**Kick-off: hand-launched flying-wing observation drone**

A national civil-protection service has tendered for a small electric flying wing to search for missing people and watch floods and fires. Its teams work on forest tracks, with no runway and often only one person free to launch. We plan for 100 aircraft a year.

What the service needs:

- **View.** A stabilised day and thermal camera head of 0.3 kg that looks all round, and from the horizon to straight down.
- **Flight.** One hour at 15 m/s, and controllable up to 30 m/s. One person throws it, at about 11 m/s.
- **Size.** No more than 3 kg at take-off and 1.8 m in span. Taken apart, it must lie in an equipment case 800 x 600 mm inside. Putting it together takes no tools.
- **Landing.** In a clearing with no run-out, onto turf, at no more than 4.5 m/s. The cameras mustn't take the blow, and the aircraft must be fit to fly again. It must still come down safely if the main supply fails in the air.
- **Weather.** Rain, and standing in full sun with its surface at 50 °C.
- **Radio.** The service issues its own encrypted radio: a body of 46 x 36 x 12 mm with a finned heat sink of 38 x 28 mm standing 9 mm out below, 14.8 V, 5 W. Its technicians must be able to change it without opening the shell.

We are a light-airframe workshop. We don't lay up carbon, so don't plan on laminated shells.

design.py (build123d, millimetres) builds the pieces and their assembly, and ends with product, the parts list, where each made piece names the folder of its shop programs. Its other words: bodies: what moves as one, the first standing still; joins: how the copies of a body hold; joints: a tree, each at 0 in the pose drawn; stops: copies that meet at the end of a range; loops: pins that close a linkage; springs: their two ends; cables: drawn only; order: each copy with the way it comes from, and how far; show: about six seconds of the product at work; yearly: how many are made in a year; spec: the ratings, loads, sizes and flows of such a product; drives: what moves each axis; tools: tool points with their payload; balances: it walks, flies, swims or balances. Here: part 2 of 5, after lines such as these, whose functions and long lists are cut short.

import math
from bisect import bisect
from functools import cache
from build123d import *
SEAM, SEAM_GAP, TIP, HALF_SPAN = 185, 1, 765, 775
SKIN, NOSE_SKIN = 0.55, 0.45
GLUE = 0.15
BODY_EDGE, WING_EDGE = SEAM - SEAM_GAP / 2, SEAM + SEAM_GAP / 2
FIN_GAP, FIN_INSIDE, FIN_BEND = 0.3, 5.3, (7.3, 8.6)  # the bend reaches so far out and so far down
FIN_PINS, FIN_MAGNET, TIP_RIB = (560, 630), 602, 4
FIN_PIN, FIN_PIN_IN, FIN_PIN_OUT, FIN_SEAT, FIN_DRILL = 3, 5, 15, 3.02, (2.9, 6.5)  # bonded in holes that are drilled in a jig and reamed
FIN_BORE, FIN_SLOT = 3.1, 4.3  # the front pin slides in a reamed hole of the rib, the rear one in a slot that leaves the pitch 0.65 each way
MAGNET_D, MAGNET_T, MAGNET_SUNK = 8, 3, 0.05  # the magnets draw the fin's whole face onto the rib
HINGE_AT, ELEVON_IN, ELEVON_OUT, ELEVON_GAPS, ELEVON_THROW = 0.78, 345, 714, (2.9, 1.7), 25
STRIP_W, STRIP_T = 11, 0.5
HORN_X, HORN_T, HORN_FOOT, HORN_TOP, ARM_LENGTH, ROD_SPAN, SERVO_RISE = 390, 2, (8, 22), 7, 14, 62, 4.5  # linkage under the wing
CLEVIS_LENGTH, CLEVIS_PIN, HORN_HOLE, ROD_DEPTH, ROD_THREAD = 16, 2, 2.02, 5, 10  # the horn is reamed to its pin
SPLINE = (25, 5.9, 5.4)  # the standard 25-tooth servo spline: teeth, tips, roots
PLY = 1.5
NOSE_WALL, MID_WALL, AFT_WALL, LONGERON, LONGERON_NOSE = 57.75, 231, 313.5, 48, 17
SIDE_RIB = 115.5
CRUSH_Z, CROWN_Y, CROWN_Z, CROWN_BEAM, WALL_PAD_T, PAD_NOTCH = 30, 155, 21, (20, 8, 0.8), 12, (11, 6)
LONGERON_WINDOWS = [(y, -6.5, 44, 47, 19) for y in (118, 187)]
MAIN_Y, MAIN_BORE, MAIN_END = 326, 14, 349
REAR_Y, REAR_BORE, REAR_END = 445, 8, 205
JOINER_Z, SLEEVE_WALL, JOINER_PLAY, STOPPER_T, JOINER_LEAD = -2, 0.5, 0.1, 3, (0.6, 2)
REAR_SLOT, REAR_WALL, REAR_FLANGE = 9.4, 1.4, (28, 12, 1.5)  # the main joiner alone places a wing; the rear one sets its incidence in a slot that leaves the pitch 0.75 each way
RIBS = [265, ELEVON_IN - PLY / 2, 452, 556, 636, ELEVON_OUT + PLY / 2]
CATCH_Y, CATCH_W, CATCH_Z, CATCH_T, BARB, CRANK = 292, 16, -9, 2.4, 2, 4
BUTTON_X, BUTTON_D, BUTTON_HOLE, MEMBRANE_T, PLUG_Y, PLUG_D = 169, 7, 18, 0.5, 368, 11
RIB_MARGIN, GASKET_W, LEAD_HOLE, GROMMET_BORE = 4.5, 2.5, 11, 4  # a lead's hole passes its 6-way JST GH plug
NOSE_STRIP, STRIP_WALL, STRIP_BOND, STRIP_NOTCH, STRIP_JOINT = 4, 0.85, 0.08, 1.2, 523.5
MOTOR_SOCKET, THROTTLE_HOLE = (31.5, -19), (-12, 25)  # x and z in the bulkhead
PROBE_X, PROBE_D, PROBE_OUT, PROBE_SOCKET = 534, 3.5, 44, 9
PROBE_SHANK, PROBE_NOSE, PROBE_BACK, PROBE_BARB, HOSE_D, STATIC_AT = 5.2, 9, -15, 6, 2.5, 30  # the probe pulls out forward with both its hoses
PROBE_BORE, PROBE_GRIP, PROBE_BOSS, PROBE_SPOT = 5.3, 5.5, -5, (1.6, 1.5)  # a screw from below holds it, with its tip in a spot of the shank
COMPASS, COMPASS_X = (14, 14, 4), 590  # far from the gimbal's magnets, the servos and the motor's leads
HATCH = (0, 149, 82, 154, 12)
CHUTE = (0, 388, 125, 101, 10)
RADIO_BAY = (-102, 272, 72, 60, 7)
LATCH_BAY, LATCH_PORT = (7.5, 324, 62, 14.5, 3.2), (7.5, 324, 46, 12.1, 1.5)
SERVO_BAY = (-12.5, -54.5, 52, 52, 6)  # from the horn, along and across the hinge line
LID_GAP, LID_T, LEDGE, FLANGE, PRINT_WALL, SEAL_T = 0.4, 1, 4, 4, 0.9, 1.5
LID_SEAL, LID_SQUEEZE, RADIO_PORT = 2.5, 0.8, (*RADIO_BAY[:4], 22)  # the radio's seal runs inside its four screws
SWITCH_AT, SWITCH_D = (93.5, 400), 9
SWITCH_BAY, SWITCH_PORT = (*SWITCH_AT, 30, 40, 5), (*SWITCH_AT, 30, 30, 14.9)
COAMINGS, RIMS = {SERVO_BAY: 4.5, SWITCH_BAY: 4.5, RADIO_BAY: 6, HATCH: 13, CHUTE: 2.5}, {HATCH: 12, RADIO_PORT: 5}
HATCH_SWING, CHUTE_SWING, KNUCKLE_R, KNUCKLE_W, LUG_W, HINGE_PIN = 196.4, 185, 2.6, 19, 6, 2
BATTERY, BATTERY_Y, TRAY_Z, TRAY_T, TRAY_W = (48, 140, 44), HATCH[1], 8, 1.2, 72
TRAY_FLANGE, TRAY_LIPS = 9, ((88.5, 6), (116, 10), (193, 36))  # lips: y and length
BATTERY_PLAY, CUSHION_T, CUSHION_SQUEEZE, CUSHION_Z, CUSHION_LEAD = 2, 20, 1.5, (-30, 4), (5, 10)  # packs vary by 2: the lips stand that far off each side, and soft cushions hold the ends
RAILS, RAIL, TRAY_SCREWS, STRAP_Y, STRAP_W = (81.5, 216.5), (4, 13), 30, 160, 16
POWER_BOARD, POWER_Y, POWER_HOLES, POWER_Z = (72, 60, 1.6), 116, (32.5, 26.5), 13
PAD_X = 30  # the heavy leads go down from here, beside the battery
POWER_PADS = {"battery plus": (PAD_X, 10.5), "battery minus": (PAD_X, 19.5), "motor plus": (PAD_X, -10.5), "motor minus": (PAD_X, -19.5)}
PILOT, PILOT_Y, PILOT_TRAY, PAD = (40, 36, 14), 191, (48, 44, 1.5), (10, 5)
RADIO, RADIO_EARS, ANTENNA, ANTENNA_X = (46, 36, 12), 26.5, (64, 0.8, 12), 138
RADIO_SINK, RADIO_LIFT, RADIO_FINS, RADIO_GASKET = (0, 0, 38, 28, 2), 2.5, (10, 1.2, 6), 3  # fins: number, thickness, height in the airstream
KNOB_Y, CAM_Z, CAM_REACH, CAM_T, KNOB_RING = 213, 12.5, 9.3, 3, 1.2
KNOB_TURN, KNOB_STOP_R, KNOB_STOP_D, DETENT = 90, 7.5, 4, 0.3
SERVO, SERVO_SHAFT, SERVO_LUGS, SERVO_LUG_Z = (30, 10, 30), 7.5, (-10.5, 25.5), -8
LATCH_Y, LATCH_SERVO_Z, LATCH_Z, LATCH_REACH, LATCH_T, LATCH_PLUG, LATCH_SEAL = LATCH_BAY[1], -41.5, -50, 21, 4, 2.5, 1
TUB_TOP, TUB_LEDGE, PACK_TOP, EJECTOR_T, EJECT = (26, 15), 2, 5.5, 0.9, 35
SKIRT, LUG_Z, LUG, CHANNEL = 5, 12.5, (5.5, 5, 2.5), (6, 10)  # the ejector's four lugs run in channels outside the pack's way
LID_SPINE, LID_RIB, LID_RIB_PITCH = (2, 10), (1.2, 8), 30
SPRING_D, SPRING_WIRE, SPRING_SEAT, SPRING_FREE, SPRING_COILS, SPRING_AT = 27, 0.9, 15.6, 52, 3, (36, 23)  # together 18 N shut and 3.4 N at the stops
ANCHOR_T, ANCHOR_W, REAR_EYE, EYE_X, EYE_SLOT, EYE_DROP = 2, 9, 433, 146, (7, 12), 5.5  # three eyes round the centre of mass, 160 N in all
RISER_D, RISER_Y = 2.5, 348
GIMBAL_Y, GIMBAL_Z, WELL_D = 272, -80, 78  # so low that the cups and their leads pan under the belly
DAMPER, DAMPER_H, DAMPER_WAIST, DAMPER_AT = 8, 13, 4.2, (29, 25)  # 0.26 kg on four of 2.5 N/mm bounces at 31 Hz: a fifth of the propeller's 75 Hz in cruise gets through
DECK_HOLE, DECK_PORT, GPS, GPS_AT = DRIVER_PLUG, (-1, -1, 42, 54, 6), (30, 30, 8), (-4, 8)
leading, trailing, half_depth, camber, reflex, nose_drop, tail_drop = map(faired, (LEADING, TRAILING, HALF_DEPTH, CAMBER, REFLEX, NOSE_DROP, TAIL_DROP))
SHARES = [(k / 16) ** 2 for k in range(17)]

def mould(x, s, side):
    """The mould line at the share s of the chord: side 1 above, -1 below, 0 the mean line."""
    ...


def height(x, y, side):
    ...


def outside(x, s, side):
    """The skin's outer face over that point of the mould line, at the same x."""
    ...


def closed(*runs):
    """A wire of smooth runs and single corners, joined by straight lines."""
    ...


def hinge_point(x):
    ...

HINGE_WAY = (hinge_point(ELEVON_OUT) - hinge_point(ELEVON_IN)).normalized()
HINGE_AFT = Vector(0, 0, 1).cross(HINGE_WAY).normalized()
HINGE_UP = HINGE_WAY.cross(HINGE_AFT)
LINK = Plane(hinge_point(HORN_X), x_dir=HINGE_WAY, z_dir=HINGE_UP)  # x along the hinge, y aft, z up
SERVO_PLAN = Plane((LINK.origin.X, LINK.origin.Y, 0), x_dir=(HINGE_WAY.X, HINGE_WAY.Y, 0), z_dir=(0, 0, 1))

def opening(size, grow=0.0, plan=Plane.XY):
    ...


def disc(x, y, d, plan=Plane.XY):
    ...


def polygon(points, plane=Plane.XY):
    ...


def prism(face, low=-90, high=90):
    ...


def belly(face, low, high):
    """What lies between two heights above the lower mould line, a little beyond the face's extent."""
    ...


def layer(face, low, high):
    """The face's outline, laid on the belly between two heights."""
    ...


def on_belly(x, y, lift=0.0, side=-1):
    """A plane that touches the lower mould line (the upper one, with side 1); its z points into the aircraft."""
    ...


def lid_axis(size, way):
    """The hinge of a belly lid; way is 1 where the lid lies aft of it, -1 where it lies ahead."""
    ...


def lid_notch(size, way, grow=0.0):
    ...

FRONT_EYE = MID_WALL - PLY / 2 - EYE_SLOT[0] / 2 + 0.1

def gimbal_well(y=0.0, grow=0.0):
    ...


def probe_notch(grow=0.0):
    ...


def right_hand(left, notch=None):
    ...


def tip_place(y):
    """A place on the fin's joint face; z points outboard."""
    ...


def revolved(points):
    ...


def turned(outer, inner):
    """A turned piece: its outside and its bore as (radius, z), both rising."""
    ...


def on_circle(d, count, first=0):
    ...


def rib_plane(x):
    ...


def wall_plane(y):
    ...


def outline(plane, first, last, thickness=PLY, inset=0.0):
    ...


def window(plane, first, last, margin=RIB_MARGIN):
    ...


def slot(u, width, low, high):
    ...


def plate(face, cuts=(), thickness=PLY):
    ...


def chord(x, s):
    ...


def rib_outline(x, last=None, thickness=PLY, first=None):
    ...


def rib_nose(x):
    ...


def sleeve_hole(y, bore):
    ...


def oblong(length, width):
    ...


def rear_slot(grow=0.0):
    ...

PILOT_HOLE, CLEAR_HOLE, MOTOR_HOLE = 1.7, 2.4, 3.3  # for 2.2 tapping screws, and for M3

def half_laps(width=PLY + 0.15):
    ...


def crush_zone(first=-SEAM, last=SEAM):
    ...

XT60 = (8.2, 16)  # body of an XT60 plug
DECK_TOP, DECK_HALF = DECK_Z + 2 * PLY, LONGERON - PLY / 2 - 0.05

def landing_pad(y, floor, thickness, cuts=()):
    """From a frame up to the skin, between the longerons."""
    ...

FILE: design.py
def make_aft_pad():
    return landing_pad(AFT_WALL, DECK_TOP, WALL_PAD_T)


def deck_wall(y, windows, margin):
    """The gimbal deck lies on its edge between the longerons."""
    plane, end = wall_plane(y), BODY_EDGE - PLY - 0.05
    return plate(outline(plane, -end, end), [*half_laps(), crush_zone(), slot(0, 2 * DECK_HALF + 0.1, DECK_TOP - PLY - 0.05, 80),
                                             *(window(plane, *sorted((side * a, side * b)), margin) for side in (1, -1) for a, b in windows)])


def make_mid_bulkhead():
    return deck_wall(MID_WALL, [(55, 101)], 10)


def make_aft_bulkhead():
    return deck_wall(AFT_WALL, [(55, 112), (119, 174)], 5.5)


def make_longeron():
    plane, last = rib_plane(LONGERON), MAIN_Y + 12
    cuts = [*(slot(y, PLY + 0.15, 0, 80) for y in (NOSE_WALL, MID_WALL, AFT_WALL)), slot(CROWN_Y, CROWN_BEAM[0] + 0.15, CROWN_Z - 0.05, 80), crush_zone(NOSE_WALL, last)]
    cuts += [*map(opening, LONGERON_WINDOWS), sleeve_hole(MAIN_Y, MAIN_BORE), slot(last, 2 * (last - AFT_WALL - 4), -80, -29)]
    return plate(outline(plane, LONGERON_NOSE, last), cuts)


def make_side_rib():
    """Carries both skins behind the aft bulkhead."""
    plane = rib_plane(SIDE_RIB)
    cuts = [sleeve_hole(MAIN_Y, MAIN_BORE), sleeve_hole(REAR_Y, REAR_BORE), *(window(plane, a, b) for a, b in ((339, 384), (389, 435), (455, 488)))]
    return plate(rib_outline(SIDE_RIB, first=AFT_WALL + PLY / 2 + 0.05), cuts)


def make_tail_rib():
    first = REAR_Y + 8
    return plate(rib_outline(0, first=first), [window(rib_plane(0), first + RIB_MARGIN, first + 68)])


DAMPERS = [(i * DAMPER_AT[0], k * DAMPER_AT[1]) for i in (1, -1) for k in (1, -1)]


def make_gimbal_deck():
    front, back = MID_WALL - WALL_PAD_T / 2 - GIMBAL_Y, AFT_WALL + WALL_PAD_T / 2 - GIMBAL_Y
    return plate(slot(0, 2 * DECK_HALF, front, back), [*(disc(x, y, 3.2) for x, y in DAMPERS), opening(DECK_PORT)])


def make_receiver_plate():
    """The dampers clamp it under the deck; it comes out through the well with the satellite receiver."""
    return plate(gimbal_well(grow=-1), [*(disc(x, y, 3.2) for x, y in DAMPERS), disc(*DECK_HOLE, LEAD_HOLE)])


def make_grommet(wall=PLY):
    """Split, so that it goes round a lead whose plug has passed the hole. z = 0 on the wall's upper face."""
    seat, flange = LEAD_HOLE / 2 - 0.03, LEAD_HOLE / 2 + 1.5
    return turned([(seat, -wall - 0.5), (seat, 0), (flange, 0), (flange, 1)], [(GROMMET_BORE / 2, -wall - 0.5), (GROMMET_BORE / 2, 1)])


def tube(outer, bore):
    """Along x. Its outside and its bore as (radius, x), from the middle to one end."""
    whole = lambda half: [*((-x, r) for r, x in half[::-1]), *((x, r) for r, x in half)]
    with BuildPart() as piece:
        with BuildSketch():
            Polygon(*whole(bore), *whole(outer)[::-1], align=None)
        revolve(axis=Axis.X)
    return piece.part


def sleeve(bore, length):
    """Wound on a ground mandrel, to suit its joiner; both mouths are eased."""
    return tube([(bore / 2 + SLEEVE_WALL, length / 2)], [(bore / 2, length / 2 - 0.6), (bore / 2 + 0.3, length / 2)])


def make_main_body_sleeve():
    return sleeve(MAIN_BORE, 2 * BODY_EDGE)


def make_rear_body_sleeve():
    return sleeve(REAR_BORE, 2 * BODY_EDGE)


def make_main_wing_sleeve():
    return sleeve(MAIN_BORE, MAIN_END - WING_EDGE)


REAR_FACE = WING_EDGE + PLY + 0.05
REAR_DEPTH = REAR_END - REAR_WALL - REAR_FACE


def make_rear_wing_sleeve():
    """A blind socket with a milled slot; z points outboard. Its flange floats on the root rib while it is bonded, with the panel on the jig's two joiners."""
    width, high, thick = REAR_FLANGE
    with BuildPart() as socket:
        extrude(opening((0, 0, width, high, 4)), amount=thick)
        extrude(rear_slot(REAR_WALL), amount=REAR_END - REAR_FACE)
        extrude(rear_slot(), amount=REAR_DEPTH, mode=Mode.SUBTRACT)
        chamfer(socket.faces().sort_by(Axis.Z)[0].inner_wires()[0].edges(), 0.7)
    return socket.part


def make_joiner(bore, end):
    """end."""
    r, half, (taper, lead) = (bore - JOINER_PLAY) / 2, end - 0.5, JOINER_LEAD
    return tube([(r, half - lead), (r - taper, half)], [(bore / 2 - 1, half)])


def make_stopper(bore):
    return plate(disc(0, 0, bore - 0.1), thickness=STOPPER_T)


def make_rear_anchor():
    """A harness eye on the rear joiner's sleeve."""
    reach = REAR_EYE - REAR_Y
    with BuildPart() as anchor:
        with BuildSketch():
            Circle(REAR_BORE / 2 + SLEEVE_WALL + 2.8)
            SlotCenterPoint((reach / 2, 0), (reach, 0), ANCHOR_W)
            Circle(REAR_BORE / 2 + SLEEVE_WALL + 0.08, mode=Mode.SUBTRACT)
            with Locations((reach, 0)):
                Circle(2, mode=Mode.SUBTRACT)
        extrude(amount=ANCHOR_T / 2, both=True)
    return anchor.part


EYE_SLOPE = height(EYE_X + 0.5, FRONT_EYE, -1) - height(EYE_X - 0.5, FRONT_EYE, -1)
EYE_PLACE = Plane((EYE_X, FRONT_EYE, height(EYE_X, FRONT_EYE, -1)), x_dir=(0, -1, 0), z_dir=(-EYE_SLOPE, 0, 1))


def make_front_anchor():
    """A harness eye under the belly; x points forward. Its pad is bonded to the mid bulkhead, and its collar shuts the slot in the skin.
    It stands so far out that its riser sweeps wide of the gimbal."""
    collar = [(x, height(EYE_X, FRONT_EYE - x, -1) - EYE_PLACE.origin.Z + GLUE) for x in (GLUE - EYE_SLOT[0] / 2, EYE_SLOT[0])]
    with BuildPart() as anchor:
        extrude(Pos(0, 0, -2) * opening((0, 0, *EYE_SLOT, EYE_SLOT[0] / 2 - 0.1), -GLUE), amount=9)
        with BuildSketch(Plane.XZ):
            Polygon(*collar, *((x, z + 2.2) for x, z in collar[::-1]), align=None)
        extrude(amount=EYE_SLOT[1] / 2 + 2.5, both=True)
        with BuildSketch(rib_plane(GLUE - EYE_SLOT[0] / 2)):
            with Locations((0, 13)):
                RectangleRounded(20, 24, 3)
        extrude(amount=ANCHOR_T)
        with BuildSketch(rib_plane(0)):
            SlotCenterPoint((0, -EYE_DROP / 2), (0, -EYE_DROP), ANCHOR_W)
        extrude(amount=2, both=True)
        with Locations((0, 0, -EYE_DROP)):
            Cylinder(2, 10, rotation=(0, 90, 0), mode=Mode.SUBTRACT)
    return anchor.part


# ======================================================================== wing fittings
def strip_section(x):
    """A channel that follows the inside of both skins round the leading edge."""
    last, steps = (NOSE_STRIP - STRIP_BOND) / (trailing(x) - leading(x)), [k / 4 for k in range(-4, 5)]
    outer = [mould(x, last * t * t, math.copysign(1, t)) + Vector(0, STRIP_BOND, -math.copysign(STRIP_BOND / 4, t)) for t in steps]
    normal = (mould(x + 0.01, last, 1) - mould(x - 0.01, last, 1)).cross(mould(x, last + 1e-6, 1) - mould(x, last, 1)).normalized()
    nose = outer[4] + Vector(0, STRIP_WALL * math.hypot(1, leading(x + 0.5) - leading(x - 0.5)), 0)
    middle, half = (outer[0] + outer[-1]) / 2, (outer[-1].Z - outer[0].Z) / 2 - STRIP_WALL / normal.Z
    return closed(outer, [nose + (middle - nose) * t * t + Vector(0, 0, half * t) for t in steps[::-1]])


@cache
def nose_strip(first, last):
    """Both skins lap onto it, and its notches set the ribs."""
    with BuildPart() as strip:
        add(Solid.make_loft([strip_section(first + (last - first) * k / 10) for k in range(11)]))
        for x in RIBS:
            if first < x < last:
                with Locations((x, rib_nose(x) - 0.1, 0)):
                    Box(PLY + 0.2, 10, 100, align=(Align.CENTER, Align.MIN, Align.CENTER), mode=Mode.SUBTRACT)
    return strip.part


def make_left_body_strip():
    return nose_strip(LONGERON + 1, BODY_EDGE - PLY - 0.1)


def make_left_inner_strip():
    return nose_strip(WING_EDGE + PLY + 0.1, STRIP_JOINT)


def make_left_outer_strip(first=STRIP_JOINT + 0.1):
    return nose_strip(first, TIP - TIP_RIB - 0.1)


def make_right_body_strip():
    return right_hand(make_left_body_strip())


def make_right_inner_strip():
    return right_hand(make_left_inner_strip())


def make_right_outer_strip():
    return right_hand(make_left_outer_strip(2 * PROBE_X - STRIP_JOINT))  # it begins beyond the probe's socket


def fin_slot(grow=0.0):
    return oblong(FIN_SLOT + 2 * grow, FIN_BORE + 2 * grow)


@cache
def make_left_tip_rib():
    front, rear = map(tip_place, FIN_PINS)
    sections = [rib_plane(x) * rib_outline(x, chord(x, 0.86), 0).outer_wire() for x in (TIP - TIP_RIB, TIP + FIN_GAP)]
    with BuildPart() as rib:
        add(Solid.make_loft(sections, ruled=True))
        with Locations(front.location):
            Cylinder(FIN_BORE / 2 + 1.3, FIN_PIN_OUT + 0.5, align=(Align.CENTER, Align.CENTER, Align.MAX))
            Cylinder(FIN_BORE / 2, 2 * FIN_PIN_OUT + 2, mode=Mode.SUBTRACT)
            Cone(FIN_BORE / 2, FIN_BORE / 2 + 0.4, 0.4, align=(Align.CENTER, Align.CENTER, Align.MAX), mode=Mode.SUBTRACT)
        extrude(rear * fin_slot(1.3), amount=0.5 - FIN_PIN_OUT)
        extrude(rear * fin_slot(), amount=-FIN_PIN_OUT - 1, mode=Mode.SUBTRACT)
        add(Solid.make_loft([rear.offset(-0.4) * fin_slot().outer_wire(), rear * fin_slot(0.4).outer_wire()], ruled=True), mode=Mode.SUBTRACT)
        with Locations(tip_place(FIN_MAGNET).location):
            Cylinder(MAGNET_D / 2 + 0.1, 2 * (MAGNET_T + MAGNET_SUNK), mode=Mode.SUBTRACT)
    return rib.part


def make_right_tip_rib():
    return right_hand(make_left_tip_rib())


def make_wing_catch():
    """About the seam. The arm's barb hooks behind the body rib; the button in the belly lifts the tongue.
    The arm is cranked down to its root, so that a pull on the wing draws the barb in."""
    base, hook, top = WING_EDGE + PLY - SEAM + 0.05, BODY_EDGE - PLY - SEAM - 0.05, CATCH_Z + CATCH_T
    tongue, root, back = BUTTON_X - SEAM - 6, 26, 30
    with BuildPart() as catch:
        with BuildSketch(Plane.XZ):
            Polygon((base, 11), (base, top + BARB + 1.2), (root - 3, top), (root, top - 2), (root, top - CRANK), (base, top), (tongue, top), (tongue, CATCH_Z + 0.8), (tongue + 2, CATCH_Z),
                    (hook - 7, CATCH_Z), (hook - 1, CATCH_Z - BARB - 0.1), (hook, CATCH_Z - BARB - 0.1), (hook, CATCH_Z), (base, CATCH_Z), (root, CATCH_Z - CRANK), (back, CATCH_Z - CRANK),
                    (back, top + 3), (base + 5, top + 9), (base + 2, 11), align=None)
        extrude(amount=CATCH_W / 2, both=True)
    return catch.part


def make_catch_membrane():
    return plate(disc(0, 0, BUTTON_HOLE + 7), thickness=MEMBRANE_T)


BUTTON_PLACE = on_belly(BUTTON_X, CATCH_Y, MEMBRANE_T)


def make_catch_button():
    high = round(CATCH_Z - BUTTON_PLACE.origin.Z - 1.5, 1)  # a finger that only lies on it doesn't reach the tongue
    return revolved([(0, 0), (BUTTON_D / 2, 0), (BUTTON_D / 2, high - 1.5), (BUTTON_D / 2 - 1.5, high), (0, high)])


def make_root_socket():
    """z points outboard from the seam."""
    back = BODY_EDGE - PLY - SEAM - 0.05
    return revolved([(0, back - 15), (5, back - 15), (5, back - 1.5), (8, back - 1.5), (8, back), (PLUG_D / 2, back), (PLUG_D / 2, -SEAM_GAP / 2), (4.05, -SEAM_GAP / 2), (4.05, -9.5), (0, -9.5)])


def make_root_plug():
    back = WING_EDGE + PLY - SEAM + 0.05
    return revolved([(0, -9), (3.5, -9), (4, -8.5), (4, SEAM_GAP / 2), (PLUG_D / 2, SEAM_GAP / 2), (PLUG_D / 2, back), (8, back), (8, back + 1.5), (5, back + 1.5), (5, back + 11), (0, back + 11)])


PROBE = Plane(mould(PROBE_X, 0, 0), x_dir=(1, 0, 0), z_dir=(0, -1, 0))
PROBE_CLAMP = Plane(PROBE.from_local_coords((0, -PROBE_SHANK / 2 - PROBE_GRIP, PROBE_BOSS)), x_dir=(1, 0, 0), z_dir=(0, 0, -1))


def make_probe_socket():
    whole = lambda x: closed([outside(x, s, 1) for s in SHARES], [outside(x, s, -1) for s in SHARES[::-1]])
    inner = lambda x: rib_plane(x) * outline(rib_plane(x), leading(x) + 0.6, leading(x) + 12, 0).outer_wire()
    with BuildPart() as socket:
        add(Solid.make_loft([whole(PROBE_X - 8), whole(PROBE_X + 8)], ruled=True))
        add(prism(probe_notch(-GLUE)), mode=Mode.INTERSECT)
        add(Solid.make_loft([inner(PROBE_X - 10), inner(PROBE_X + 10)], ruled=True))  # bonded between the skins
        add(PROBE * revolved([(0, PROBE_BACK), (PROBE_SOCKET / 2 - 0.6, PROBE_BACK), (PROBE_SOCKET / 2 - 0.6, 3), (PROBE_BORE / 2 + 0.9, PROBE_NOSE), (0, PROBE_NOSE)]))
        with Locations(PROBE_CLAMP.location):
            Cylinder(2.5, PROBE_GRIP + 2, align=(Align.CENTER, Align.CENTER, Align.MAX))
            Cylinder(PILOT_HOLE / 2, 2 * PROBE_GRIP + 2, mode=Mode.SUBTRACT)
        with Locations(PROBE.location):
            Cylinder(PROBE_BORE / 2, 40, mode=Mode.SUBTRACT)
    return right_hand(socket.part)


def make_air_probe():
    """Pitot-static: one passage from the mouth, one from the holes across the tube, each to its own barb."""
    shank, collar = PROBE_SHANK / 2, PROBE_BORE / 2 + 0.7
    with BuildPart() as probe:
        add(revolved([(0, PROBE_BACK), (shank - 0.3, PROBE_BACK), (shank, PROBE_BACK + 0.5), (shank, PROBE_NOSE), (collar, PROBE_NOSE), (collar, PROBE_NOSE + 0.6),
                      (PROBE_D / 2, PROBE_NOSE + 2.5), (PROBE_D / 2, PROBE_OUT - 2.5), (1.3, PROBE_OUT - 0.8), (0.8, PROBE_OUT), (0, PROBE_OUT)]))
        for side, end in ((1, PROBE_OUT - 3), (-1, STATIC_AT + 1)):
            with Locations((side * HOSE_D / 2, 0, PROBE_BACK)):
                Cylinder(0.8, PROBE_BARB, align=(Align.CENTER, Align.CENTER, Align.MAX))
                Cylinder(0.5, 2 * PROBE_BARB + 1, mode=Mode.SUBTRACT)
            with Locations((side * 0.8, 0, PROBE_BACK + 2)):
                Cylinder(0.5, end - PROBE_BACK - 2, align=(Align.CENTER, Align.CENTER, Align.MIN), mode=Mode.SUBTRACT)
        with Locations((0, 0, PROBE_OUT)):
            Cylinder(0.6, 2 * 6, mode=Mode.SUBTRACT)
        with Locations((0, shank, PROBE_BOSS)):
            Cylinder(PROBE_SPOT[0] / 2, 2 * PROBE_SPOT[1], rotation=(90, 0, 0), mode=Mode.SUBTRACT)
        with Locations((-0.8, 0, STATIC_AT)):
            Cylinder(0.3, 2 * PROBE_D, rotation=(90, 0, 0), mode=Mode.SUBTRACT)
    return probe.part


def unit(width, length, depth, radius=2.0):
    """A boxed unit that stands on z = 0."""
    with BuildPart() as case:
        with BuildSketch():
            RectangleRounded(width, length, radius)
        extrude(amount=depth)
        chamfer(case.edges().group_by(Axis.Z)[-1], min(0.6, depth / 4))
    return case.part


def make_compass():
    return unit(*COMPASS, 1)


def make_airspeed_sensor():
    with BuildPart() as sensor:
        add(unit(18, 13, 7))
        with Locations((11, HOSE_D / 2, 4), (11, -HOSE_D / 2, 4)):  # total and static pressure
            Cylinder(0.8, 6, rotation=(0, 90, 0))
    return sensor.part


# ======================================================================== servos and linkage
SERVO_PLACE = Plane(LINK.from_local_coords((-4, -ROD_SPAN, SERVO_RISE)), x_dir=HINGE_AFT, z_dir=HINGE_WAY)
ARM_PLACE = Plane(SERVO_PLACE.origin, x_dir=-HINGE_UP, z_dir=HINGE_WAY)
HORN_PLACE = Plane(LINK.origin, x_dir=HINGE_AFT, z_dir=HINGE_WAY)
ARM_PIN, HORN_PIN = (LINK.from_local_coords((0, aft, up - ARM_LENGTH)) for aft, up in ((-ROD_SPAN, SERVO_RISE), (0, 0)))
ROD_LENGTH = (HORN_PIN - ARM_PIN).length - 2 * (CLEVIS_LENGTH - ROD_DEPTH)
LUG_T, OUTPUT_TOP, ARM_TOP = 1.5, 3.5, 5


def make_servo():
    """30 x 10 x 30 wing servo with flat lugs; z is its output."""
    with BuildPart() as servo:
        with BuildSketch():
            with Locations((SERVO[0] / 2 - SERVO_SHAFT, 0)):
                RectangleRounded(SERVO[0], SERVO[1], 1.5)
        extrude(amount=-SERVO[2])
        with BuildSketch(Plane.XZ):
            with Locations((sum(SERVO_LUGS) / 2, SERVO_LUG_Z)):
                SlotCenterToCenter(SERVO_LUGS[1] - SERVO_LUGS[0], 6)
            with Locations(*((x, SERVO_LUG_Z) for x in SERVO_LUGS)):
                Circle(1.2, mode=Mode.SUBTRACT)
        extrude(amount=LUG_T / 2, both=True)
        Cylinder(3.03, 2 * 3.05, mode=Mode.SUBTRACT)
    return servo.part


def keyed(d, flat, low, high):
    """A round shank with two flats, from low to high."""
    with BuildPart() as shank:
        with BuildSketch(Plane.XY.offset(low)):
            Circle(d / 2)
            Rectangle(d + 1, flat, mode=Mode.INTERSECT)
        extrude(amount=high - low)
    return shank.part


def splined(low, high, play=0.0):
    teeth, tips, roots = SPLINE
    corners = zip(on_circle(tips + play, teeth), on_circle(roots + play, teeth, 180 / teeth))
    return prism(polygon([corner for tooth in corners for corner in tooth]), low, high)


def make_servo_output():
    with BuildPart() as output:
        with Locations((0, 0, -1.25)):
            Cylinder(3, 3.5)
        add(splined(0.4, OUTPUT_TOP))
        with Locations((0, 0, OUTPUT_TOP)):
            Cylinder(1, 2 * 5, mode=Mode.SUBTRACT)
    return output.part


def horn_hub(arm, top):
    """The servo maker's own horn, broached to its spline."""
    with BuildPart() as hub:
        with Locations((0, 0, (0.6 + top) / 2)):
            Cylinder(4.3, top - 0.6)
        add(arm)
        add(splined(0, OUTPUT_TOP, 0.02), mode=Mode.SUBTRACT)
        Cylinder(1.1, 30, mode=Mode.SUBTRACT)
        with Locations((0, 0, ARM_TOP + 5)):
            Cylinder(2.3, 10, mode=Mode.SUBTRACT)
    return hub.part


def lever(length, root, tip, low, high):
    with BuildPart() as arm:
        with BuildSketch(Plane.XY.offset(low)):
            Polygon((0, -root), (length, -tip), (length, tip), (0, root), align=None)
            with Locations((length, 0)):
                Circle(tip)
        extrude(amount=high - low)
    return arm.part


def make_servo_arm():
    with BuildPart() as arm:
        add(horn_hub(lever(ARM_LENGTH, 3.8, 2.8, ARM_TOP - HORN_T, ARM_TOP), ARM_TOP))
        with Locations((ARM_LENGTH, 0)):
            Cylinder(HORN_HOLE / 2, 20, mode=Mode.SUBTRACT)
    return arm.part


def make_latch_arm():
    low = LATCH_SERVO_Z - LATCH_Z
    return horn_hub(lever(LATCH_REACH, 4.1, 3, low, low + LATCH_T), low + LATCH_T)


def make_horn():
    with BuildPart() as horn:
        with BuildSketch():
            Polygon((HORN_FOOT[0], HORN_TOP), (HORN_FOOT[0], -1), (-2.1, 2.1 - ARM_LENGTH), (2.1, -2.1 - ARM_LENGTH), (HORN_FOOT[1], 1), (HORN_FOOT[1], HORN_TOP), align=None)
            with Locations((0, -ARM_LENGTH)):
                Circle(3)
                Circle(HORN_HOLE / 2, mode=Mode.SUBTRACT)
        extrude(amount=HORN_T / 2, both=True)
    return horn.part


def make_clevis():
    """About its pin; x points along the rod."""
    with BuildPart() as clevis:
        with BuildSketch():
            SlotCenterPoint((CLEVIS_LENGTH / 2 - 3, 0), (0, 0), 4)
        extrude(amount=2.5, both=True)
        with Locations((CLEVIS_LENGTH - 3.5, 0)):
            Cylinder(1.9, 7, rotation=(0, 90, 0))
        with Locations((CLEVIS_LENGTH, 0)):
            Cylinder(1, 2 * (ROD_DEPTH + 1.5), rotation=(0, 90, 0), mode=Mode.SUBTRACT)
        Box(2 * 8.5, 6, HORN_T + 0.3, mode=Mode.SUBTRACT)
        Cylinder(CLEVIS_PIN / 2 - 0.01, 10, mode=Mode.SUBTRACT)
    return clevis.part


def make_pushrod():
    with BuildPart() as rod:
        Cylinder(1, round(ROD_LENGTH), rotation=(0, 90, 0))
    return rod.part


STRIP_X = (ELEVON_IN + ELEVON_OUT) / 2 + 1
STRIP_SLOPE = (mould(STRIP_X, 0.9, -1) - mould(STRIP_X, 0.7, -1)).normalized()
STRIP_PLACE = Plane(hinge_point(STRIP_X), x_dir=HINGE_WAY, z_dir=HINGE_WAY.cross(STRIP_SLOPE)).offset(-STRIP_T / 2)


def make_hinge_strip():
    return plate(opening((0, 0, round((ELEVON_OUT - ELEVON_IN) / HINGE_WAY.X) - 14, STRIP_W, 1)), thickness=STRIP_T)


# ======================================================================== belly frames, covers and lids
LID_TOP = LID_T - SKIN
SEAL_SEAT = LID_TOP + LID_SEAL - LID_SQUEEZE


def bay_frame(size, seat, plan=Plane.XY, ledge=LEDGE, extras=(), notch=None, port=None):
    """A flange that is bonded inside the skin, a coaming, and a ledge for the lid at the height seat."""
    rim, inside = opening(size, FLANGE, plan), opening(size, 0, plan)
    rim = (rim + notch).face() if notch else rim
    with BuildPart() as frame:
        add(layer(rim, GLUE, GLUE + PRINT_WALL))
        add(layer(opening(size, 1.3, plan), GLUE + 0.5, COAMINGS[size]))
        add(prism(inside), mode=Mode.SUBTRACT)
        add(layer(opening(size, 0.6, plan), seat, seat + PRINT_WALL))
        add(prism(opening(port or size, -ledge, plan)), mode=Mode.SUBTRACT)
        for extra in extras:
            add(extra)
    return frame.part


def lid(size, plan=Plane.XY):
    return layer(opening(size, -LID_GAP, plan), -SKIN, LID_TOP)


def band(size, outer, inner, low, high):
    """A ring on the belly, between two distances from an opening's edge."""
    with BuildPart() as piece:
        add(layer(opening(size, -outer), low, high))
        add(prism(opening(size, -inner)), mode=Mode.SUBTRACT)
    return piece.part


def lid_seal(size):
    """Drawn unsqueezed: the lid presses it by a third."""
    return band(size, 0.7, LEDGE - 0.3, SEAL_SEAT - LID_SEAL, SEAL_SEAT)


def lid_rim(size):
    """Keeps a lid from bowing off its seal."""
    return band(size, LEDGE + 1, LEDGE + 2.2, 0, RIMS[size])


def cover_screws(size, plan=Plane.XY):
    x, y, width, length, _ = size
    corners = [plan.from_local_coords((x + i * (width / 2 - 4.6), y + k * (length / 2 - 4.6), 0)) for i in (1, -1) for k in (1, -1)]
    return [on_belly(p.X, p.Y) for p in corners]


def screwed_frame(size, plan=Plane.XY, seat=LID_TOP + 0.03, port=None):
    with BuildPart() as frame:
        add(bay_frame(size, seat, plan, port=port))
        with Locations(*(place.offset(LID_TOP + 0.1).location for place in cover_screws(size, plan))):
            Cylinder(2.8, 7.2, align=(Align.CENTER, Align.CENTER, Align.MIN))
            Cylinder(PILOT_HOLE / 2, 2 * 6.2, mode=Mode.SUBTRACT)
    return frame.part


def screwed_cover(size, posts, plan=Plane.XY):
    """posts: the tops of the bosses that carry a unit, z up."""
    with BuildPart() as bosses:
        with Locations(*(place.location for place in posts)):
            Cylinder(2.7, 12, align=(Align.CENTER, Align.CENTER, Align.MAX))
        add(belly(opening(size, 0, plan), -15, 0), mode=Mode.SUBTRACT)
    with BuildPart() as cover:
        add(lid(size, plan))
        add(bosses.part)
        with Locations(*(place.location for place in posts)):
            Cylinder(PILOT_HOLE / 2, 2 * 5.6, mode=Mode.SUBTRACT)
        with Locations(*(place.location for place in cover_screws(size, plan))):
            Cylinder(CLEAR_HOLE / 2, 4, mode=Mode.SUBTRACT)
    return cover.part


def lug_faces(servo, side):
    """The faces of a servo's two lugs on one side; z points to the servo's +y."""
    return [Plane(servo.from_local_coords((x, side * LUG_T / 2, SERVO_LUG_Z)), x_dir=servo.x_dir, z_dir=servo.y_dir) for x in SERVO_LUGS]


@cache
def make_left_servo_frame():
    return screwed_frame(SERVO_BAY, SERVO_PLAN)


def make_right_servo_frame():
    return right_hand(make_left_servo_frame())


@cache
def make_left_servo_cover():
    with BuildPart() as cover:
        add(screwed_cover(SERVO_BAY, lug_faces(SERVO_PLACE, -1), SERVO_PLAN))
        add(prism(opening((0, -ROD_SPAN, HORN_T + 1.6, 16, 1.5), plan=SERVO_PLAN)), mode=Mode.SUBTRACT)
    return cover.part


def make_right_servo_cover():
    return right_hand(make_left_servo_cover())


RADIO_PLACE = on_belly(*RADIO_BAY[:2], RADIO_LIFT)
RADIO_EAR = 3.5
RADIO_POSTS = [Plane(RADIO_PLACE.from_local_coords((side * RADIO_EARS, 0, RADIO_EAR)), x_dir=RADIO_PLACE.x_dir, z_dir=RADIO_PLACE.z_dir) for side in (1, -1)]


def make_radio_frame():
    return screwed_frame(RADIO_BAY, seat=SEAL_SEAT, port=RADIO_PORT)


def make_radio_seal():
    return lid_seal(RADIO_PORT)

def make_radio_cover():
    """The radio's heat sink stands out through its window; a flat land round that takes the gasket."""
    with BuildPart() as land:
        extrude(opening(RADIO_SINK, RADIO_GASKET + 0.8, RADIO_PLACE.offset(-1)), amount=-4)
        add(belly(opening(RADIO_BAY), -15, 0), mode=Mode.SUBTRACT)
    with BuildPart() as cover:
        add(screwed_cover(RADIO_BAY, RADIO_POSTS))
        add(lid_rim(RADIO_PORT))
        add(land.part)
        extrude(opening(RADIO_SINK, 0.4, RADIO_PLACE), amount=-8, mode=Mode.SUBTRACT)
    return cover.part


def make_radio_gasket():
    """Drawn unsqueezed: the radio presses it to 1."""
    return plate(opening(RADIO_SINK, RADIO_GASKET + 0.4), [opening(RADIO_SINK, 0.4)], SEAL_T)


def make_radio():
    (count, thick, high), half, foot = RADIO_FINS, RADIO_SINK[3] / 2, -RADIO_LIFT - SKIN
    with BuildPart() as radio:
        add(unit(*RADIO))
        with BuildSketch(Plane.XY.offset(RADIO_EAR)):
            SlotCenterToCenter(2 * RADIO_EARS, 6)
            with Locations((RADIO_EARS, 0), (-RADIO_EARS, 0)):
                Circle(CLEAR_HOLE / 2, mode=Mode.SUBTRACT)
        extrude(amount=LUG_T)
        extrude(opening(RADIO_SINK), amount=foot)
        for k in range(count):  # cooling fins along the airstream, sloped so that nothing catches on them
            with BuildSketch(rib_plane((k - (count - 1) / 2) * (RADIO_SINK[2] - 2 * RADIO_SINK[4] - thick) / (count - 1))):
                Polygon((-half, foot), (high - half, foot - high), (half - high, foot - high), (half, foot), align=None)
            extrude(amount=thick / 2, both=True)
        with Locations(*((x, -RADIO[1] / 2 - 1, 7) for x in (-12, 12))):  # 50 ohm MMCX sockets
            Cylinder(2, 4, rotation=(90, 0, 0))
    return radio.part


SWITCH_PLACE = on_belly(*SWITCH_AT, -SKIN)


def make_switch_frame():
    return screwed_frame(SWITCH_BAY, seat=SEAL_SEAT, port=SWITCH_PORT)


def make_switch_seal():
    return lid_seal(SWITCH_PORT)


def make_switch_cover():
    """The arming switch comes out with it, and unplugs."""
    with BuildPart() as cover:
        add(lid(SWITCH_BAY))
        with Locations(SWITCH_PLACE.location):
            Cylinder(SWITCH_D / 2 + 0.25, 6, mode=Mode.SUBTRACT)
        with Locations(*(place.location for place in cover_screws(SWITCH_BAY))):
            Cylinder(CLEAR_HOLE / 2, 4, mode=Mode.SUBTRACT)
    return cover.part


def hinge_plane(size, way):
    """Across a lid's hinge: x points to the lid, y up."""
    return Plane(lid_axis(size, way), x_dir=(0, way, 0), z_dir=(way, 0, 0))


def hinge_lugs(size, way):
    with BuildPart() as lugs:
        for side in (1, -1):
            with BuildSketch(hinge_plane(size, way).offset(side * (KNUCKLE_W + LUG_W + 0.6) / 2)):
                SlotCenterPoint((0, 5), (0, 0), 2 * KNUCKLE_R)
                Circle(HINGE_PIN / 2 + 0.08, mode=Mode.SUBTRACT)
            extrude(amount=LUG_W / 2, both=True)
        add(belly(lid_notch(size, way), GLUE + 0.45, 30), mode=Mode.SUBTRACT)
    return lugs.part


def hinged_lid(size, way):
    """It folds right back against the aircraft, so that no hand, riser or airstream levers a stop."""
    plane, axis = hinge_plane(size, way), lid_axis(size, way)
    with BuildPart() as knuckle:
        with BuildSketch(plane):
            Polygon((0, -KNUCKLE_R), (20, height(0, axis.Y + way * 20, -1) - axis.Z - 0.3), (20, 12), (4.8, 12), (4.8, KNUCKLE_R - 0.1), (0, KNUCKLE_R - 0.1), align=None)
            Circle(KNUCKLE_R)
        extrude(amount=KNUCKLE_W / 2, both=True)
        add(belly(opening((0, axis.Y + way * 11, KNUCKLE_W + 2, 24, 1)), 0.1, 30), mode=Mode.SUBTRACT)
    with BuildPart() as piece:
        add(lid(size))
        add(knuckle.part)
        with Locations(plane.location):
            Cylinder(HINGE_PIN / 2 + 0.15, 2 * KNUCKLE_W, mode=Mode.SUBTRACT)
    return piece.part


KNOB_PLACE = on_belly(0, KNOB_Y)


def detent(play=0.0):
    """A ridge on the frame's pad and a groove under the cam; the lid's seal is its spring."""
    return [(2 * DETENT + play, CAM_Z), (0, CAM_Z + DETENT + play / 2), (-2 * DETENT - play, CAM_Z)]


def make_hatch_frame():
    with BuildPart() as pad:  # the latch cam rides up its ramps
        with BuildSketch(Plane(KNOB_PLACE.from_local_coords((0, HATCH[1] + HATCH[3] / 2 - LEDGE / 2 + 0.3 - KNOB_Y, 0)), x_dir=KNOB_PLACE.x_dir, z_dir=-KNOB_PLACE.y_dir)):
            Polygon((-9, SEAL_SEAT + 0.6), (9, SEAL_SEAT + 0.6), (9, CAM_Z - 2.4), (2.2, CAM_Z), *detent(), (-2.2, CAM_Z), (-9, CAM_Z - 2.4), align=None)
        extrude(amount=LEDGE / 2, both=True)
    gussets = [layer(opening((side * (KNUCKLE_W + LUG_W) / 2, lid_axis(HATCH, 1).Y - 1.5, 3, 10, 0.5)), GLUE + 0.3, 8.5) for side in (1, -1)]
    return bay_frame(HATCH, SEAL_SEAT, extras=[hinge_lugs(HATCH, 1), pad.part, *gussets], notch=lid_notch(HATCH, 1, 3))


def make_hatch_seal():
    return lid_seal(HATCH)


def make_hatch_lid():
    beside = math.degrees(math.asin((KNOB_STOP_D + 0.02) / KNOB_STOP_R))
    with BuildPart() as hatch:
        add(hinged_lid(HATCH, 1))
        add(lid_rim(HATCH))
        with Locations((0, BATTERY_Y, TRAY_Z - BATTERY[2] / 2)):  # the rim swings clear of the battery
            Box(BATTERY[0] + 4, BATTERY[1] + 8, BATTERY[2] + 6, mode=Mode.SUBTRACT)
        add(layer(opening((0, KNOB_Y - 1, HATCH[2] - 2 * LEDGE - 3.2, 1.4, 0.5)), 0.1, RIMS[HATCH] - 0.5))
        with Locations(KNOB_PLACE.location):
            for angle in (270 - beside, 270 + KNOB_TURN + beside):  # the cam's tail meets these, locked and open
                with PolarLocations(KNOB_STOP_R, 1, angle):
                    Cylinder(KNOB_STOP_D / 2, CAM_Z + CAM_T, align=(Align.CENTER, Align.CENTER, Align.MIN))
                    Box(KNOB_STOP_R, KNOB_STOP_D - 1, CAM_Z - 0.5, align=(Align.MAX, Align.CENTER, Align.MIN))
            Cylinder(5, CAM_Z - 0.05, align=(Align.CENTER, Align.CENTER, Align.MIN))
            Cylinder(6.3 / 2, 2 * CAM_Z, mode=Mode.SUBTRACT)
    return hatch.part


KNOB_TOP = -SKIN - KNOB_RING


def make_hatch_cam():
    """x points to the frame's pad."""
    with BuildPart() as cam:
        add(lever(CAM_REACH, 4.5, 3.2, CAM_Z, CAM_Z + CAM_T))
        chamfer(cam.edges().group_by(Axis.Z)[0].filter_by(lambda e: e.center().X > 1), 0.9)  # draws the lid onto its seal
        with Locations((0, 0, CAM_Z + CAM_T / 2)):
            Cylinder(5, CAM_T)
            Box(KNOB_STOP_R + 1, KNOB_STOP_D, CAM_T, align=(Align.MAX, Align.CENTER, Align.CENTER))
        with BuildSketch(rib_plane(6)):
            Polygon(*detent(0.1), align=None)
        extrude(amount=CAM_REACH, mode=Mode.SUBTRACT)
        with Locations((0, 0, (KNOB_TOP + CAM_Z) / 2)):
            Cylinder(3, CAM_Z - KNOB_TOP)
        add(keyed(6, 4.6, KNOB_TOP - 1.5, KNOB_TOP))
        with Locations((0, 0, KNOB_TOP - 1.5)):
            Cylinder(PILOT_HOLE / 2, 2 * 6.5, mode=Mode.SUBTRACT)
    return cam.part


KNOB_SEAT = KNOB_TOP - 2.8


def make_hatch_knob():
    with BuildPart() as knob:
        with BuildSketch(Plane.XY.offset(KNOB_TOP)):
            Circle(7.5)
        extrude(amount=KNOB_SEAT - KNOB_TOP)
        with BuildSketch(Plane.XY.offset(KNOB_TOP)):
            Polygon((-9, -2), (8, -2), (14, -0.5), (14, 0.5), (8, 2), (-9, 2), align=None)  # it points aft when locked
        extrude(amount=-5.5)
        add(keyed(6.2, 4.8, KNOB_TOP - 1.5, 0), mode=Mode.SUBTRACT)
        Cylinder(CLEAR_HOLE / 2, 30, mode=Mode.SUBTRACT)
        with Locations((0, 0, KNOB_SEAT - 5)):
            Cylinder(2.6, 10, mode=Mode.SUBTRACT)
    return knob.part


# ======================================================================== parachute
LATCH_SERVO = Plane((0, LATCH_Y, LATCH_SERVO_Z), x_dir=(1, 0, 0), z_dir=(0, 0, -1))
LATCH_ARM = Plane(LATCH_SERVO.origin, x_dir=(0, 1, 0), z_dir=(0, 0, -1))
CHUTE_FRONT, CHUTE_BACK = CHUTE[1] - CHUTE[3] / 2, CHUTE[1] + CHUTE[3] / 2
LATCH_SCREWS = [on_belly(LATCH_BAY[0] + side * (LATCH_BAY[2] / 2 - 4), LATCH_Y) for side in (1, -1)]
LATCH_LAND = height(0, LATCH_Y, -1) + LATCH_PLUG + 1  # the cover's level face for the seal
EJECTOR_TOP = PACK_TOP + EJECTOR_T
PEG_R, PEG_H = SPRING_D / 2 - SPRING_WIRE - 0.2, (SPRING_SEAT - EJECTOR_TOP - 0.6) / 2  # two pegs guide each spring, and meet before it is solid
SPRINGS = [(i * SPRING_AT[0], CHUTE[1] + k * SPRING_AT[1]) for i in (1, -1) for k in (1, -1)]
TUB_SIDE = CHUTE[2] / 2 - TUB_LEDGE
CHANNELS = [(i * (TUB_SIDE + CHANNEL[0] / 2), CHUTE[1] + k * SPRING_AT[1]) for i in (1, -1) for k in (1, -1)]
STOP_PIN, STOP_LENGTH = 2, 14  # a pin across each channel keeps the ejector in
EJECTOR_STOPS = [Plane((x, y, LUG_Z - EJECT - STOP_PIN / 2), x_dir=(1, 0, 0), z_dir=(0, 1, 0)) for x, y in CHANNELS]


def under_ceiling(face, drop):
    side = polygon([(CHUTE_FRONT, -70), (CHUTE_BACK, -70), (CHUTE_BACK, TUB_TOP[1] - drop), (CHUTE_FRONT, TUB_TOP[0] - drop)], rib_plane(-80))
    return (prism(face) & Solid.extrude(side, (160, 0, 0))).solid()


def tub_plan(grow):
    channels = [opening((x - math.copysign(1, x), y, CHANNEL[0] + 2, CHANNEL[1], 0.6), grow) for x, y in CHANNELS]
    return opening(CHUTE, grow - TUB_LEDGE).fuse(*channels).face()


def peg():
    return revolved([(PEG_R - 1.3, 0), (PEG_R, 0), (PEG_R - 0.4, PEG_H), (PEG_R - 1.3, PEG_H)])


def spring_seat():
    """Hangs from the tub's ceiling, with a hollow peg below it."""
    rim = SPRING_D / 2 + 0.3
    return revolved([(PEG_R - 1.3, -PEG_H), (PEG_R - 0.4, -PEG_H), (PEG_R, 0), (rim, 0), (rim, 12), (rim - PRINT_WALL, 12), (rim - PRINT_WALL, 2.6), (PEG_R - 1.3, 1)])


def make_parachute_tub():
    """With the frame of the latch servo's cover."""
    seat, wall = LID_TOP + 0.03, CHUTE_FRONT + TUB_LEDGE - PRINT_WALL / 2
    with BuildPart() as walls:
        add(under_ceiling(tub_plan(PRINT_WALL), 0))
        for side in (1, -1):  # ribs over the springs' seats carry the upper skin
            plane = rib_plane(side * SPRING_AT[0])
            extrude(plane * outline(plane, wall, CHUTE_BACK - TUB_LEDGE), amount=0.6, both=True)
            with BuildSketch(rib_plane(side * (KNUCKLE_W + LUG_W) / 2)):  # gussets tie the hinge's lugs to the rear wall
                rear, toe = CHUTE_BACK - TUB_LEDGE + PRINT_WALL / 2, CHUTE_BACK + 10
                Polygon((rear, -60), (toe, -60), (toe, height(0, toe, -1) + 2.5), (rear, JOINER_Z - 7), align=None)
            extrude(amount=0.8, both=True)
        with Locations(*(stop.location for stop in EJECTOR_STOPS)):
            Box(4.2, 7, STOP_LENGTH)
        with BuildSketch(rib_plane(LATCH_BAY[0])):  # the latch servo's top leans on this rib
            back, top = LATCH_Y + SERVO[1] / 2 + 0.1, LATCH_SERVO_Z + SERVO[2] - 1
            Polygon((back + 2, -60), (wall, -60), (wall, TUB_TOP[0] - 2), (back + 5, TUB_TOP[0] - 7), (back + 5, top + 2), (back, top), (back, top - 6), align=None)
        extrude(amount=0.7, both=True)
        add(belly(opening(CHUTE, 12), -50, seat + 0.45), mode=Mode.SUBTRACT)
    flanges = [lid_notch(CHUTE, -1, 3), opening((LATCH_BAY[0], LATCH_Y + 1.5, LATCH_BAY[2] + 6, 22, 4)), *(opening((x, y, *CHANNEL, 0.5), 4) for x, y in CHANNELS)]
    with BuildPart() as tub:
        add(bay_frame(CHUTE, seat, ledge=TUB_LEDGE - 0.4, extras=[hinge_lugs(CHUTE, -1), walls.part], notch=flanges))
        add(under_ceiling(tub_plan(0), PRINT_WALL), mode=Mode.SUBTRACT)
        add(layer(opening(LATCH_BAY), -1, seat + 0.3), mode=Mode.SUBTRACT)
        add(layer(opening(LATCH_BAY, 1.3), seat, LATCH_PLUG + 1))
        add(prism(opening(LATCH_PORT), -70, LATCH_SERVO_Z + 1), mode=Mode.SUBTRACT)
        with Locations(*(place.offset(LID_TOP + 0.1).location for place in LATCH_SCREWS)):
            Cylinder(2.8, 7.2, align=(Align.CENTER, Align.CENTER, Align.MIN))
            Cylinder(PILOT_HOLE / 2, 2 * 6.2, mode=Mode.SUBTRACT)
        for x, y in SPRINGS:
            add((Pos(x, y, SPRING_SEAT) * spring_seat()) & under_ceiling(opening(CHUTE), 0.05))
        with Locations(*(stop.location for stop in EJECTOR_STOPS)):
            Cylinder(STOP_PIN / 2 + 0.08, STOP_LENGTH + 1, mode=Mode.SUBTRACT)
        with Locations((0, REAR_EYE, JOINER_Z)):
            Box(ANCHOR_T + 2 * GLUE, 14, ANCHOR_W + 2 * GLUE, mode=Mode.SUBTRACT)
    return tub.part


def lid_ribs(play=0.0):
    """Inside the parachute lid: a spine from latch to hinge, and three ribs across."""
    ribs = [((0, CHUTE[1] - 3.5, LID_SPINE[0], CHUTE[3] - 17, 0.5), LID_SPINE[1])]
    ribs += [((0, CHUTE[1] + k * LID_RIB_PITCH, CHUTE[2] - 10, LID_RIB[0], 0.5), LID_RIB[1]) for k in (-1, 0, 1)]
    return [layer(opening(plan, play), 0.1 - 2 * play, high + play) for plan, high in ribs]


def make_parachute_lid():
    pad = opening((0, CHUTE_FRONT + 6, 16, 10, 3))
    with BuildPart() as striker:  # the latch arm slides under it
        add(prism(pad, LATCH_Z, LATCH_Z + 15))
        chamfer(striker.edges().group_by(Axis.Z)[0], 1.2)
        add(belly(pad, 0, 30), mode=Mode.SUBTRACT)
    with BuildPart() as piece:
        add(hinged_lid(CHUTE, -1))
        add(striker.part)
        add(layer(opening((0, CHUTE[1] + 2, 1.6, CHUTE[3] - 26, 0.5)), -3, -0.1))
        add(lid_ribs())
        add([prism(opening((side * (CHUTE[2] / 2 - 1), RISER_Y, 12, 2 * RISER_D, 2))) for side in (1, -1)], mode=Mode.SUBTRACT)  # the front risers leave here
    return piece.part


def make_latch_cover():
    """Flush in the belly. The latch servo is screwed to its two posts on the bench, and goes in with it."""
    with BuildPart() as posts:
        for face in lug_faces(LATCH_SERVO, -1):
            with BuildSketch(face):
                SlotCenterPoint((0, -10), (0, 0), 5.8)
                Circle(PILOT_HOLE / 2, mode=Mode.SUBTRACT)
            extrude(amount=-4.8)
        add(belly(opening(LATCH_BAY), -50, LATCH_PLUG - 1), mode=Mode.SUBTRACT)
    with BuildPart() as cover:
        add(lid(LATCH_BAY))
        add(layer(opening(LATCH_PORT, -0.25), 0, LATCH_PLUG))
        add(prism(opening((0, LATCH_Y, 14.4, LATCH_PORT[3] - 0.8, 3)), LATCH_LAND - 2.2, LATCH_LAND))
        add(posts.part)
        add(prism(disc(0, LATCH_Y, 9.2)), mode=Mode.SUBTRACT)
        with Locations(*(place.location for place in LATCH_SCREWS)):
            Cylinder(CLEAR_HOLE / 2, 4, mode=Mode.SUBTRACT)
    return cover.part


def make_latch_seal():
    """Drawn unstretched: its lip wipes the latch arm's hub."""
    return plate(opening((0, 0, 14, LATCH_PORT[3] - 0.8, 3)), [disc(0, 0, 8)], LATCH_SEAL)


def pack_outline(play):
    """Inside the tub, with a groove for the rear riser."""
    return opening(CHUTE, -TUB_LEDGE - play).cut(opening((0, REAR_EYE, 9, 13, 2.5), play)).face()


def make_ejector():
    """A tray with a skirt, on a spring near each corner, so that it comes out level."""
    with BuildPart() as ejector:
        extrude(Pos(0, 0, PACK_TOP) * pack_outline(0.4), amount=SKIRT, dir=(0, 0, 1))
        extrude(Pos(0, 0, EJECTOR_TOP) * pack_outline(0.4 + PRINT_WALL), amount=SKIRT, dir=(0, 0, 1), mode=Mode.SUBTRACT)
        with BuildSketch(Plane.XY.offset(EJECTOR_TOP)):  # ribs from spring to spring
            with Locations((0, CHUTE[1])):
                with GridLocations(2 * SPRING_AT[0], 0, 2, 1):
                    Rectangle(PRINT_WALL, CHUTE[3] - 2 * TUB_LEDGE - 1.5)
                with GridLocations(0, 2 * SPRING_AT[1], 1, 2):
                    Rectangle(2 * TUB_SIDE - 1.5, PRINT_WALL)
            with Locations(*SPRINGS):
                Circle(SPRING_D / 2 + 0.8, mode=Mode.SUBTRACT)
        extrude(amount=3)
        with Locations((0, CHUTE[1], PACK_TOP)), GridLocations(SPRING_AT[0] - 2, 0, 2, 1):
            Cylinder(14, 10, mode=Mode.SUBTRACT)
        add([Pos(x, y, EJECTOR_TOP) * peg() for x, y in SPRINGS])
        for x, y in CHANNELS:
            inner, outer, top = TUB_SIDE - 0.4, TUB_SIDE + LUG[0], LUG_Z + LUG[2]
            with BuildSketch(wall_plane(y)):
                Polygon(*((math.copysign(u, x), z) for u, z in ((inner - 4, EJECTOR_TOP - 0.2), (inner, EJECTOR_TOP - 0.2), (inner, LUG_Z), (outer, LUG_Z), (outer, top), (inner - 2, top))[::1 if x > 0 else -1]), align=None)
            extrude(amount=LUG[1] / 2, both=True)
    return ejector.part


def make_parachute():
    """Drawn a little into the lid, on which the springs press it; the lid's ribs sink into it."""
    with BuildPart() as pack:
        add(prism(pack_outline(2.5), -70, PACK_TOP))
        add(belly(opening(CHUTE), -50, LID_TOP - 0.3), mode=Mode.SUBTRACT)
        add(lid_ribs(1.5), mode=Mode.SUBTRACT)
    return pack.part


def make_ejector_spring():
    return turned([(SPRING_D / 2, 0), (SPRING_D / 2, SPRING_SEAT - EJECTOR_TOP)], [(SPRING_D / 2 - SPRING_WIRE, 0), (SPRING_D / 2 - SPRING_WIRE, SPRING_SEAT - EJECTOR_TOP)])


# ======================================================================== equipment
TRAY_TOP = TRAY_Z + TRAY_T
TRAY_HOLES = [(side * TRAY_SCREWS, y) for y in RAILS for side in (1, -1)]
POWER_SCREWS = [(i * POWER_HOLES[0], k * POWER_HOLES[1]) for i in (1, -1) for k in (1, -1)]
PADS = [(i * 17, PILOT_Y + k * 15) for i in (1, -1) for k in (1, -1)]


def make_battery_tray():
    width, length, _ = BATTERY
    lip = width / 2 + BATTERY_PLAY
    with BuildPart() as tray:
        extrude(Pos(0, 0, TRAY_Z) * opening((0, BATTERY_Y, TRAY_W, length + 4, 8)), amount=TRAY_T)
        for y, long in TRAY_LIPS:  # side lips, with a lead-in
            with BuildSketch(wall_plane(y)):
                Polygon((lip, TRAY_Z), (lip, TRAY_Z - 2), (lip + 1.5, TRAY_Z - 6), (lip + 2.4, TRAY_Z - 6), (lip + 1.3, TRAY_Z - 2), (lip + 1.3, TRAY_Z), align=None)
                mirror(about=Plane.YZ)
            extrude(amount=long / 2, both=True)
        with BuildSketch(Plane.XY.offset(TRAY_Z)):  # flanges that carry the strap's pull to the rails
            with Locations((0, BATTERY_Y)), GridLocations(TRAY_W - 1.2, 0, 2, 1):
                Rectangle(1.2, length - 12)
        extrude(amount=-TRAY_FLANGE)
        with Locations(*((x, POWER_Y + y, TRAY_TOP) for x, y in POWER_SCREWS)):
            Cylinder(2.7, POWER_Z - TRAY_TOP, align=(Align.CENTER, Align.CENTER, Align.MIN))
            Cylinder(PILOT_HOLE / 2, 20, mode=Mode.SUBTRACT)
        with BuildSketch(Plane.XY.offset(TRAY_TOP)):
            with Locations((0, STRAP_Y)), GridLocations(width + 1.6, 0, 2, 1):
                Rectangle(2.6, STRAP_W + 1.5)
            with Locations((0, POWER_Y)):
                RectangleRounded(38, 46, 6)
            with Locations((0, PILOT_Y)):
                RectangleRounded(20, 36, 6)
            with Locations((PAD_X, POWER_Y)), GridLocations(0, 30, 1, 2):  # for the heavy leads
                RectangleRounded(7.6, 16.6, 3)
            with Locations(*TRAY_HOLES):
                Circle(CLEAR_HOLE / 2)
        extrude(amount=-7, mode=Mode.SUBTRACT)
    return tray.part


def cushion(wall, way):
    """Soft foam from a bulkhead to the pack's end, with a lead-in below. Drawn unsqueezed."""
    back, face = wall + way * PLY / 2, BATTERY_Y - way * (BATTERY[1] / 2 - CUSHION_SQUEEZE)
    (low, high), (ramp, rise) = CUSHION_Z, CUSHION_LEAD
    return plate(polygon([(back, low), (face - way * ramp, low), (face, low + rise), (face, high), (back, high)]), thickness=CUSHION_T)


def make_front_cushion():
    return cushion(NOSE_WALL, 1)


def make_rear_cushion():
    return cushion(MID_WALL, -1)


def make_tray_rail():
    half = LONGERON - PLY / 2 - 0.05
    with BuildPart() as rail:
        with BuildSketch():
            Rectangle(2 * half, RAIL[0])
            with Locations((TRAY_SCREWS, 0), (-TRAY_SCREWS, 0)):
                Circle(3.4)
                Circle(PILOT_HOLE / 2, mode=Mode.SUBTRACT)
        extrude(amount=RAIL[1])
        with Locations((0, 0, RAIL[1] / 2 - 2)), GridLocations(2 * half - 1.2, 0, 2, 1):  # glue pads
            Box(1.2, 14, RAIL[1] + 6)
    return rail.part


def make_battery():
    with BuildPart() as battery:
        Box(*BATTERY)
        fillet(battery.edges().filter_by(Axis.Y), 3)
    return battery.part


BATTERY_FLOOR = TRAY_Z - BATTERY[2]
BATTERY_XT60 = Plane((0, STRAP_Y - 1, BATTERY_FLOOR - SEAL_T - XT60[0] / 2), x_dir=(0, 0, 1), z_dir=(0, -1, 0))
MOTOR_XT60 = Plane((MOTOR_SOCKET[0], NOSE_WALL - PLY / 2, MOTOR_SOCKET[1]), x_dir=(0, 0, 1), z_dir=(0, -1, 0))
XT60_BACK, XT60_MOUTH, XT60_GRIP, XT60_PITCH = 6, -9, -19, 7.2


def make_battery_strap():
    """Round tray and battery, and over the socket, which lies under the battery in the mouth of the hatch."""
    half = [(XT60[1] / 2, BATTERY_FLOOR - SEAL_T - XT60[0]), (BATTERY[0] / 2, BATTERY_FLOOR), (BATTERY[0] / 2, TRAY_TOP)]
    inside = polygon([*half, *((-x, z) for x, z in half[::-1])])
    return plate(Face(inside.outer_wire().offset_2d(1)), [inside], STRAP_W)


def make_socket_pad():
    """Keeps the socket's edges off the cells."""
    return plate(opening((0, 0, XT60[1], STRAP_W, 1.5)), thickness=SEAL_T)


def make_battery_socket():
    """An XT60 socket; its mouth looks down."""
    with BuildPart() as socket:
        with Locations((0, 0, XT60_MOUTH)):
            Box(*XT60, XT60_BACK - XT60_MOUTH, align=(Align.CENTER, Align.CENTER, Align.MIN))
            Box(XT60[0] - 2, XT60[1] - 2, 2 * 7, mode=Mode.SUBTRACT)
    return socket.part


def make_motor_socket():
    """The same with a flange, on z = 0."""
    with BuildPart() as socket:
        add(make_battery_socket())
        with Locations((0, 0, 0.8)):
            Box(XT60[0], XT60[1] + 8, 1.5)
    return socket.part


def make_xt60_plug():
    with BuildPart() as plug:
        with Locations((0, 0, XT60_MOUTH)):
            Box(*XT60, XT60_MOUTH - XT60_GRIP, align=(Align.CENTER, Align.CENTER, Align.MAX))
            Box(XT60[0] - 1.96, XT60[1] - 1.96, 2 * 6.5)
    return plug.part


def make_power_board():
    with BuildPart() as board:
        with BuildSketch():
            RectangleRounded(*POWER_BOARD[:2], 3)
            with Locations(*POWER_SCREWS):
                Circle(CLEAR_HOLE / 2, mode=Mode.SUBTRACT)
            with Locations(*POWER_PADS.values()):  # plated, for the 6 mm2 leads
                Circle(4.4 / 2, mode=Mode.SUBTRACT)
        extrude(amount=POWER_BOARD[2])
    return board.part


def make_foam_pad():
    return plate(opening((0, 0, PAD[0], PAD[0], 1.5)), thickness=PAD[1])


def make_autopilot_tray():
    return plate(opening((0, 0, *PILOT_TRAY[:2], 4)), [opening((0, 0, 18, 26, 5))], PILOT_TRAY[2])


def make_autopilot():
    with BuildPart() as pilot:
        add(unit(*PILOT, 3))
        with Locations((0, 0, 8)), GridLocations(12, PILOT[1], 3, 2):  # JST-GH sockets
            Box(9.5, 1, 4.2, mode=Mode.SUBTRACT)
    return pilot.part


def make_satellite_receiver():
    with BuildPart() as receiver:
        add(unit(*GPS[:2], GPS[2] / 2))
        add(unit(25, 25, GPS[2], 3))  # ceramic patch
    return receiver.part


def make_antenna():
    return unit(ANTENNA[0], ANTENNA[2], ANTENNA[1])
